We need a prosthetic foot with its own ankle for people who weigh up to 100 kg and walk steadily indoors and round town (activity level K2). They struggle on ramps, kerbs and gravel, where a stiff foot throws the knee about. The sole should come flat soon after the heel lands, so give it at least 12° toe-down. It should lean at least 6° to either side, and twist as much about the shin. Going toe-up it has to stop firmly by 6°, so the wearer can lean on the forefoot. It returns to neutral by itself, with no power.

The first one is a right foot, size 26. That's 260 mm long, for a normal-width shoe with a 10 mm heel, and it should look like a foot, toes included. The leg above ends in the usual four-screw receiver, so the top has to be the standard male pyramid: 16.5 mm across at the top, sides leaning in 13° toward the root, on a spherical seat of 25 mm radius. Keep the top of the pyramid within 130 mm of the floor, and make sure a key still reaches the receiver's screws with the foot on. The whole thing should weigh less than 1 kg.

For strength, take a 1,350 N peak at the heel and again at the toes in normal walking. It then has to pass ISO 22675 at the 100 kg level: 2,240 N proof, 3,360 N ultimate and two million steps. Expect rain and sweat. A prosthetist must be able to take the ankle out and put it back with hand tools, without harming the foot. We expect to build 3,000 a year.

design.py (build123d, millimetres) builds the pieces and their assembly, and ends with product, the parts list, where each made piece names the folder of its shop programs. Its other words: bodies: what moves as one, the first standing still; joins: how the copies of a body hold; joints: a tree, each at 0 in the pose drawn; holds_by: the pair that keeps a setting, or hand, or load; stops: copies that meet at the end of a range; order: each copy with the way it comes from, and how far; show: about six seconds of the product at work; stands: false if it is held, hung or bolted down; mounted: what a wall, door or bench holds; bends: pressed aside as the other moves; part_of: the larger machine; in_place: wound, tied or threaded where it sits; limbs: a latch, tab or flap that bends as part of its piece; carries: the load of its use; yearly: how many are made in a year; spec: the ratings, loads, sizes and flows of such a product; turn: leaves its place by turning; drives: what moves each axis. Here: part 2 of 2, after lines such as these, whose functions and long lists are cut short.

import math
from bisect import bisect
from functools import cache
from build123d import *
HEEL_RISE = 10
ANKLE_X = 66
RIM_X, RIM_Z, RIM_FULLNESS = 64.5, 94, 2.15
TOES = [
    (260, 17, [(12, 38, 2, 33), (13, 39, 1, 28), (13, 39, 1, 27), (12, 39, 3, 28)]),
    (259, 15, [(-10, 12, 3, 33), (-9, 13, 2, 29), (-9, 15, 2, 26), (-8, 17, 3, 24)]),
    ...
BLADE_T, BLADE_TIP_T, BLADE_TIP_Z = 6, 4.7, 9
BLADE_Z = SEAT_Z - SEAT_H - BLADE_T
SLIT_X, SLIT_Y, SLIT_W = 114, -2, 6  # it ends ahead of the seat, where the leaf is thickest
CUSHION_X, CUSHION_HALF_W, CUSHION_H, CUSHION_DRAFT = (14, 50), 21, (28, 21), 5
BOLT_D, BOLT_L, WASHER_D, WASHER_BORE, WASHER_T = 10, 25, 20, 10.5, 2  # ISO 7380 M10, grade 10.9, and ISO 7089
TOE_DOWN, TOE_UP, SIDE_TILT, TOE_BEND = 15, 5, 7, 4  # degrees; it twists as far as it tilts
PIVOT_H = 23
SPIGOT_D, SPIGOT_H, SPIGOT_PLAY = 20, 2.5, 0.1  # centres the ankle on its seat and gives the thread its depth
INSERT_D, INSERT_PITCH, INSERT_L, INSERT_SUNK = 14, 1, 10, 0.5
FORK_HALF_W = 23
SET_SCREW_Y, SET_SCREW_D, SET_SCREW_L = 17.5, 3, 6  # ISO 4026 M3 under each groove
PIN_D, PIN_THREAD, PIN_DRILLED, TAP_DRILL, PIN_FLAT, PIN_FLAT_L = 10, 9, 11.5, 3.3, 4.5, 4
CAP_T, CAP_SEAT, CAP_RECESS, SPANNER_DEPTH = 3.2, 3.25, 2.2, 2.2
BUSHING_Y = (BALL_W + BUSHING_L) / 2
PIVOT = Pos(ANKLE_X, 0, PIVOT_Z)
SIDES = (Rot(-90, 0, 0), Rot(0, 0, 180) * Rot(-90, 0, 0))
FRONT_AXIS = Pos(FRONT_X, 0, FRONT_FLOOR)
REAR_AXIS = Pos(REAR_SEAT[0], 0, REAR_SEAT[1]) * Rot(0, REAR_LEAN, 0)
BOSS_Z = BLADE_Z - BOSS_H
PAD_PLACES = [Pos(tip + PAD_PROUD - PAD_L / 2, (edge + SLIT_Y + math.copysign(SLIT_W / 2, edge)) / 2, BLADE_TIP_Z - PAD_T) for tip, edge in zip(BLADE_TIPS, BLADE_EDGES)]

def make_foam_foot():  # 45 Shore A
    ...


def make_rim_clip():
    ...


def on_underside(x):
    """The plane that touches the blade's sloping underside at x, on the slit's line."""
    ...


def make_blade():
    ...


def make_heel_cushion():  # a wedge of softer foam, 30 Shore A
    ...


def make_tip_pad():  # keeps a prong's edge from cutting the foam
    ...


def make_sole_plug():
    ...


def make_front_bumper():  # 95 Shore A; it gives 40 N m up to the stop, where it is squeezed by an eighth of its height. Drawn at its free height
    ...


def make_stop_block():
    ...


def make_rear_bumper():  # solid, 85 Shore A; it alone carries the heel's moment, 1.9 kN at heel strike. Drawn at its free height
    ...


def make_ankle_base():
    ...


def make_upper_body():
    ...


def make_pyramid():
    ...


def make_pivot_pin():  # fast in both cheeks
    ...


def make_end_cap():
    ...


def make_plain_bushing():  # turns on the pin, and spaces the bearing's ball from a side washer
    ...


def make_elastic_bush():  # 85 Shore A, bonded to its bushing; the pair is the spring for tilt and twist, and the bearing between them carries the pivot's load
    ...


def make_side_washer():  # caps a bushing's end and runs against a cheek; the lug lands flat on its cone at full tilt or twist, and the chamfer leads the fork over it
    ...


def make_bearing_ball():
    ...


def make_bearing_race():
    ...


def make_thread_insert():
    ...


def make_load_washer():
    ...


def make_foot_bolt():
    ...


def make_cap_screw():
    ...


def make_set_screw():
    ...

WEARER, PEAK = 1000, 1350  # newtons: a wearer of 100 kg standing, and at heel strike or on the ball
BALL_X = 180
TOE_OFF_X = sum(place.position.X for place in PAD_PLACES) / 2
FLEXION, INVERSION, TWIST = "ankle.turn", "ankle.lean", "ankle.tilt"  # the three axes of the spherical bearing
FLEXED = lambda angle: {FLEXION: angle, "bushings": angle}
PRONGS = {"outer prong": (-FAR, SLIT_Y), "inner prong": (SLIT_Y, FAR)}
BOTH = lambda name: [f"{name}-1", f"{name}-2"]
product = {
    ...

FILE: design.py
    "bends": [["Front bumper-1", "Upper body-1"], ["Rear bumper-1", "Upper body-1"], *[[bush, "Ankle base-1"] for bush in BOTH("Elastic bush")]],  # the bushes are squeezed into the lug, and give as it tilts or twists
    "order": [
        {"put": ["Blade-1"]},
        {"put": ["Heel cushion-1", *BOTH("Tip pad")], "from": [0, 0, -1], "travel": 30},
        {"put": ["Foam foot-1"], "in_place": "poured"},
        {"group": "fork", "steps": [{"put": ["Upper body-1"]}, {"put": ["Pyramid-1"], "from": [0, 0, -1], "travel": 60}]},
        *[{"group": f"bush {k}", "steps": [{"put": [f"Plain bushing-{k}"]}, *[{"put": [f"{piece}-{k}"], "from": [0, side, 0], "travel": 20} for piece in ("Elastic bush", "Side washer")]]}
          for k, side in ((1, 1), (2, -1))],  # each bush is moulded round its bushing, not pushed on
        {"group": "stop", "steps": [{"put": ["Front bumper-1"]}, {"put": ["Stop block-1"], "from": [0, 0, -1], "travel": 25}]},
        {"group": "axle", "steps": [{"put": ["Pivot pin-1"]}, *[{"put": [copy], "from": [0, 1, 0], "travel": 20} for copy in ("End cap-1", "Cap screw-1")]]},
        {"group": "ankle", "steps": [
            {"put": ["Ankle base-1"]},
            {"put": ["Thread insert-1"], "from": [0, 0, -1], "travel": 20},
            {"put": ["Bearing race-1", "Bearing ball-1"], "from": [0, 1, 0], "travel": 30},
            *[{"put": [f"@bush {k}"], "from": [0, side, 0], "travel": 25} for k, side in ((1, 1), (2, -1))],  # on a mandrel through the ball, until the bushing meets it
            {"put": ["@stop"], "from": [0, 0, 1], "travel": 45},
            {"put": ["Rear bumper-1"], "from": [0, 0, 1], "travel": 45},
            {"put": ["@fork"], "from": [0, 0, 1], "travel": 45},  # held down on both bumpers until the pin is in
            {"put": ["@axle"], "from": [0, 1, 0], "travel": 50},  # the near cheek guides it and its cap stops it; a pin spanner turns its flats upward
            {"put": BOTH("Set screw"), "from": [0, 0, 1], "travel": 35},
            *[{"put": [copy], "from": [0, -1, 0], "travel": 20} for copy in ("End cap-2", "Cap screw-2")],
        ]},
        {"put": ["@ankle"], "from": [0, 0, 1], "travel": 70},
        *[{"put": [copy], "from": [0, 0, -1], "travel": 60} for copy in ("Load washer-1", "Foot bolt-1", "Sole plug-1")],
        {"put": ["Rim clip-1"], "from": [0, 0, 1], "travel": 30},
    ],
    "show": [
        {"move": FLEXED(TOE_DOWN), "seconds": 0.9},  # the heel strikes and the sole comes flat
        {"move": {**FLEXED(-TOE_UP), **dict.fromkeys(PRONGS, TOE_BEND)}, "seconds": 1.2},  # the shin rolls over the foot and loads the blade
        {"move": {**FLEXED(0), **dict.fromkeys(PRONGS, 0)}, "seconds": 0.5},  # the toes leave the ground
        {"move": {**FLEXED(TOE_DOWN / 2), INVERSION: -SIDE_TILT, "inner prong": TOE_BEND}, "seconds": 0.8},  # a step across a slope
        {"move": {**FLEXED(0), INVERSION: SIDE_TILT, "inner prong": 0, "outer prong": TOE_BEND}, "seconds": 1},  # and one across the other way
        {"move": {**FLEXED(TOE_DOWN / 2), INVERSION: 0, "outer prong": 0}, "seconds": 0.5},
        *[{"move": {TWIST: turn}, "seconds": 0.5} for turn in (SIDE_TILT, -SIDE_TILT)],  # the wearer turns on the heel
        {"move": {**FLEXED(0), TWIST: 0}, "seconds": 0.5},
    ],
    "stands": False,
    "mounted": ["Pyramid-1"],
    "part_of": "prosthetic leg",
    "carries": [{"on": ["Blade-1"], "newtons": WEARER, "way": [0, 0, 1]}],  # the ground pushes on the foam, which passes it to the blade
    "spec": {
        "size": [TOES[0][0], None, None],
        "grams": 740,
        "loads": [
            *[{"on": "Blade-1", "newtons": PEAK, "way": [0, 0, 1], "at": at} for at in ([sum(CUSHION_X) / 2, 0, BLADE_Z], [BALL_X, SLIT_Y - SLIT_W, on_underside(BALL_X).origin.Z])],
            *[{"on": "Blade-1", "newtons": PEAK / 2, "way": [0, 0, 1], "at": [place.position.X, place.position.Y, BLADE_TIP_Z]} for place in PAD_PLACES],  # toe-off, shared by the prongs
            {"joint": FLEXION, "newton_metres": round(PEAK * (TOE_OFF_X - ANKLE_X) / 1000)},
        ],
    },
}

if __name__ == "__main__":
    tip_pad, side_washer, end_cap, cap_screw, set_screw = make_tip_pad(), make_side_washer(), make_end_cap(), make_cap_screw(), make_set_screw()
    plain_bushing, elastic_bush = make_plain_bushing(), make_elastic_bush()
    assembly = Compound(children=[
        Location() * make_foam_foot(),  # Foam foot-1
        Pos(RIM_X, 0, RIM_Z) * make_rim_clip(),  # Rim clip-1
        Location() * make_blade(),  # Blade-1
        Location() * make_heel_cushion(),  # Heel cushion-1
        *[place * tip_pad for place in PAD_PLACES],  # Tip pad
        Pos(ANKLE_X, 0, BOSS_Z - WASHER_T) * make_load_washer(),  # Load washer-1
        Pos(ANKLE_X, 0, BOSS_Z - WASHER_T) * Rot(180, 0, 0) * make_foot_bolt(),  # Foot bolt-1
        Pos(ANKLE_X, 0, HEEL_RISE) * make_sole_plug(),  # Sole plug-1
        PIVOT * make_ankle_base(),  # Ankle base-1
        PIVOT * Pos(0, 0, INSERT_SUNK + INSERT_L / 2 - PIVOT_H - SPIGOT_H) * make_thread_insert(),  # Thread insert-1
        PIVOT * SIDES[0] * make_bearing_race(),  # Bearing race-1
        PIVOT * SIDES[0] * make_bearing_ball(),  # Bearing ball-1
        *[PIVOT * side * Pos(0, 0, BUSHING_Y) * plain_bushing for side in SIDES],  # Plain bushing
        *[PIVOT * side * Pos(0, 0, BUSHING_Y) * elastic_bush for side in SIDES],  # Elastic bush
        *[PIVOT * side * side_washer for side in SIDES],  # Side washer
        PIVOT * FRONT_AXIS * make_front_bumper(),  # Front bumper-1
        PIVOT * FRONT_AXIS * make_stop_block(),  # Stop block-1
        PIVOT * REAR_AXIS * make_rear_bumper(),  # Rear bumper-1
        PIVOT * make_upper_body(),  # Upper body-1
        PIVOT * make_pyramid(),  # Pyramid-1
        PIVOT * SIDES[0] * make_pivot_pin(),  # Pivot pin-1
        *[PIVOT * side * Pos(0, 0, FORK_HALF_W) * end_cap for side in SIDES],  # End cap
        *[PIVOT * side * Pos(0, 0, FORK_HALF_W - CAP_RECESS) * cap_screw for side in SIDES],  # Cap screw
        *[PIVOT * Pos(0, side * SET_SCREW_Y, PIN_FLAT + SET_SCREW_L) * set_screw for side in (1, -1)],  # Set screw
    ])
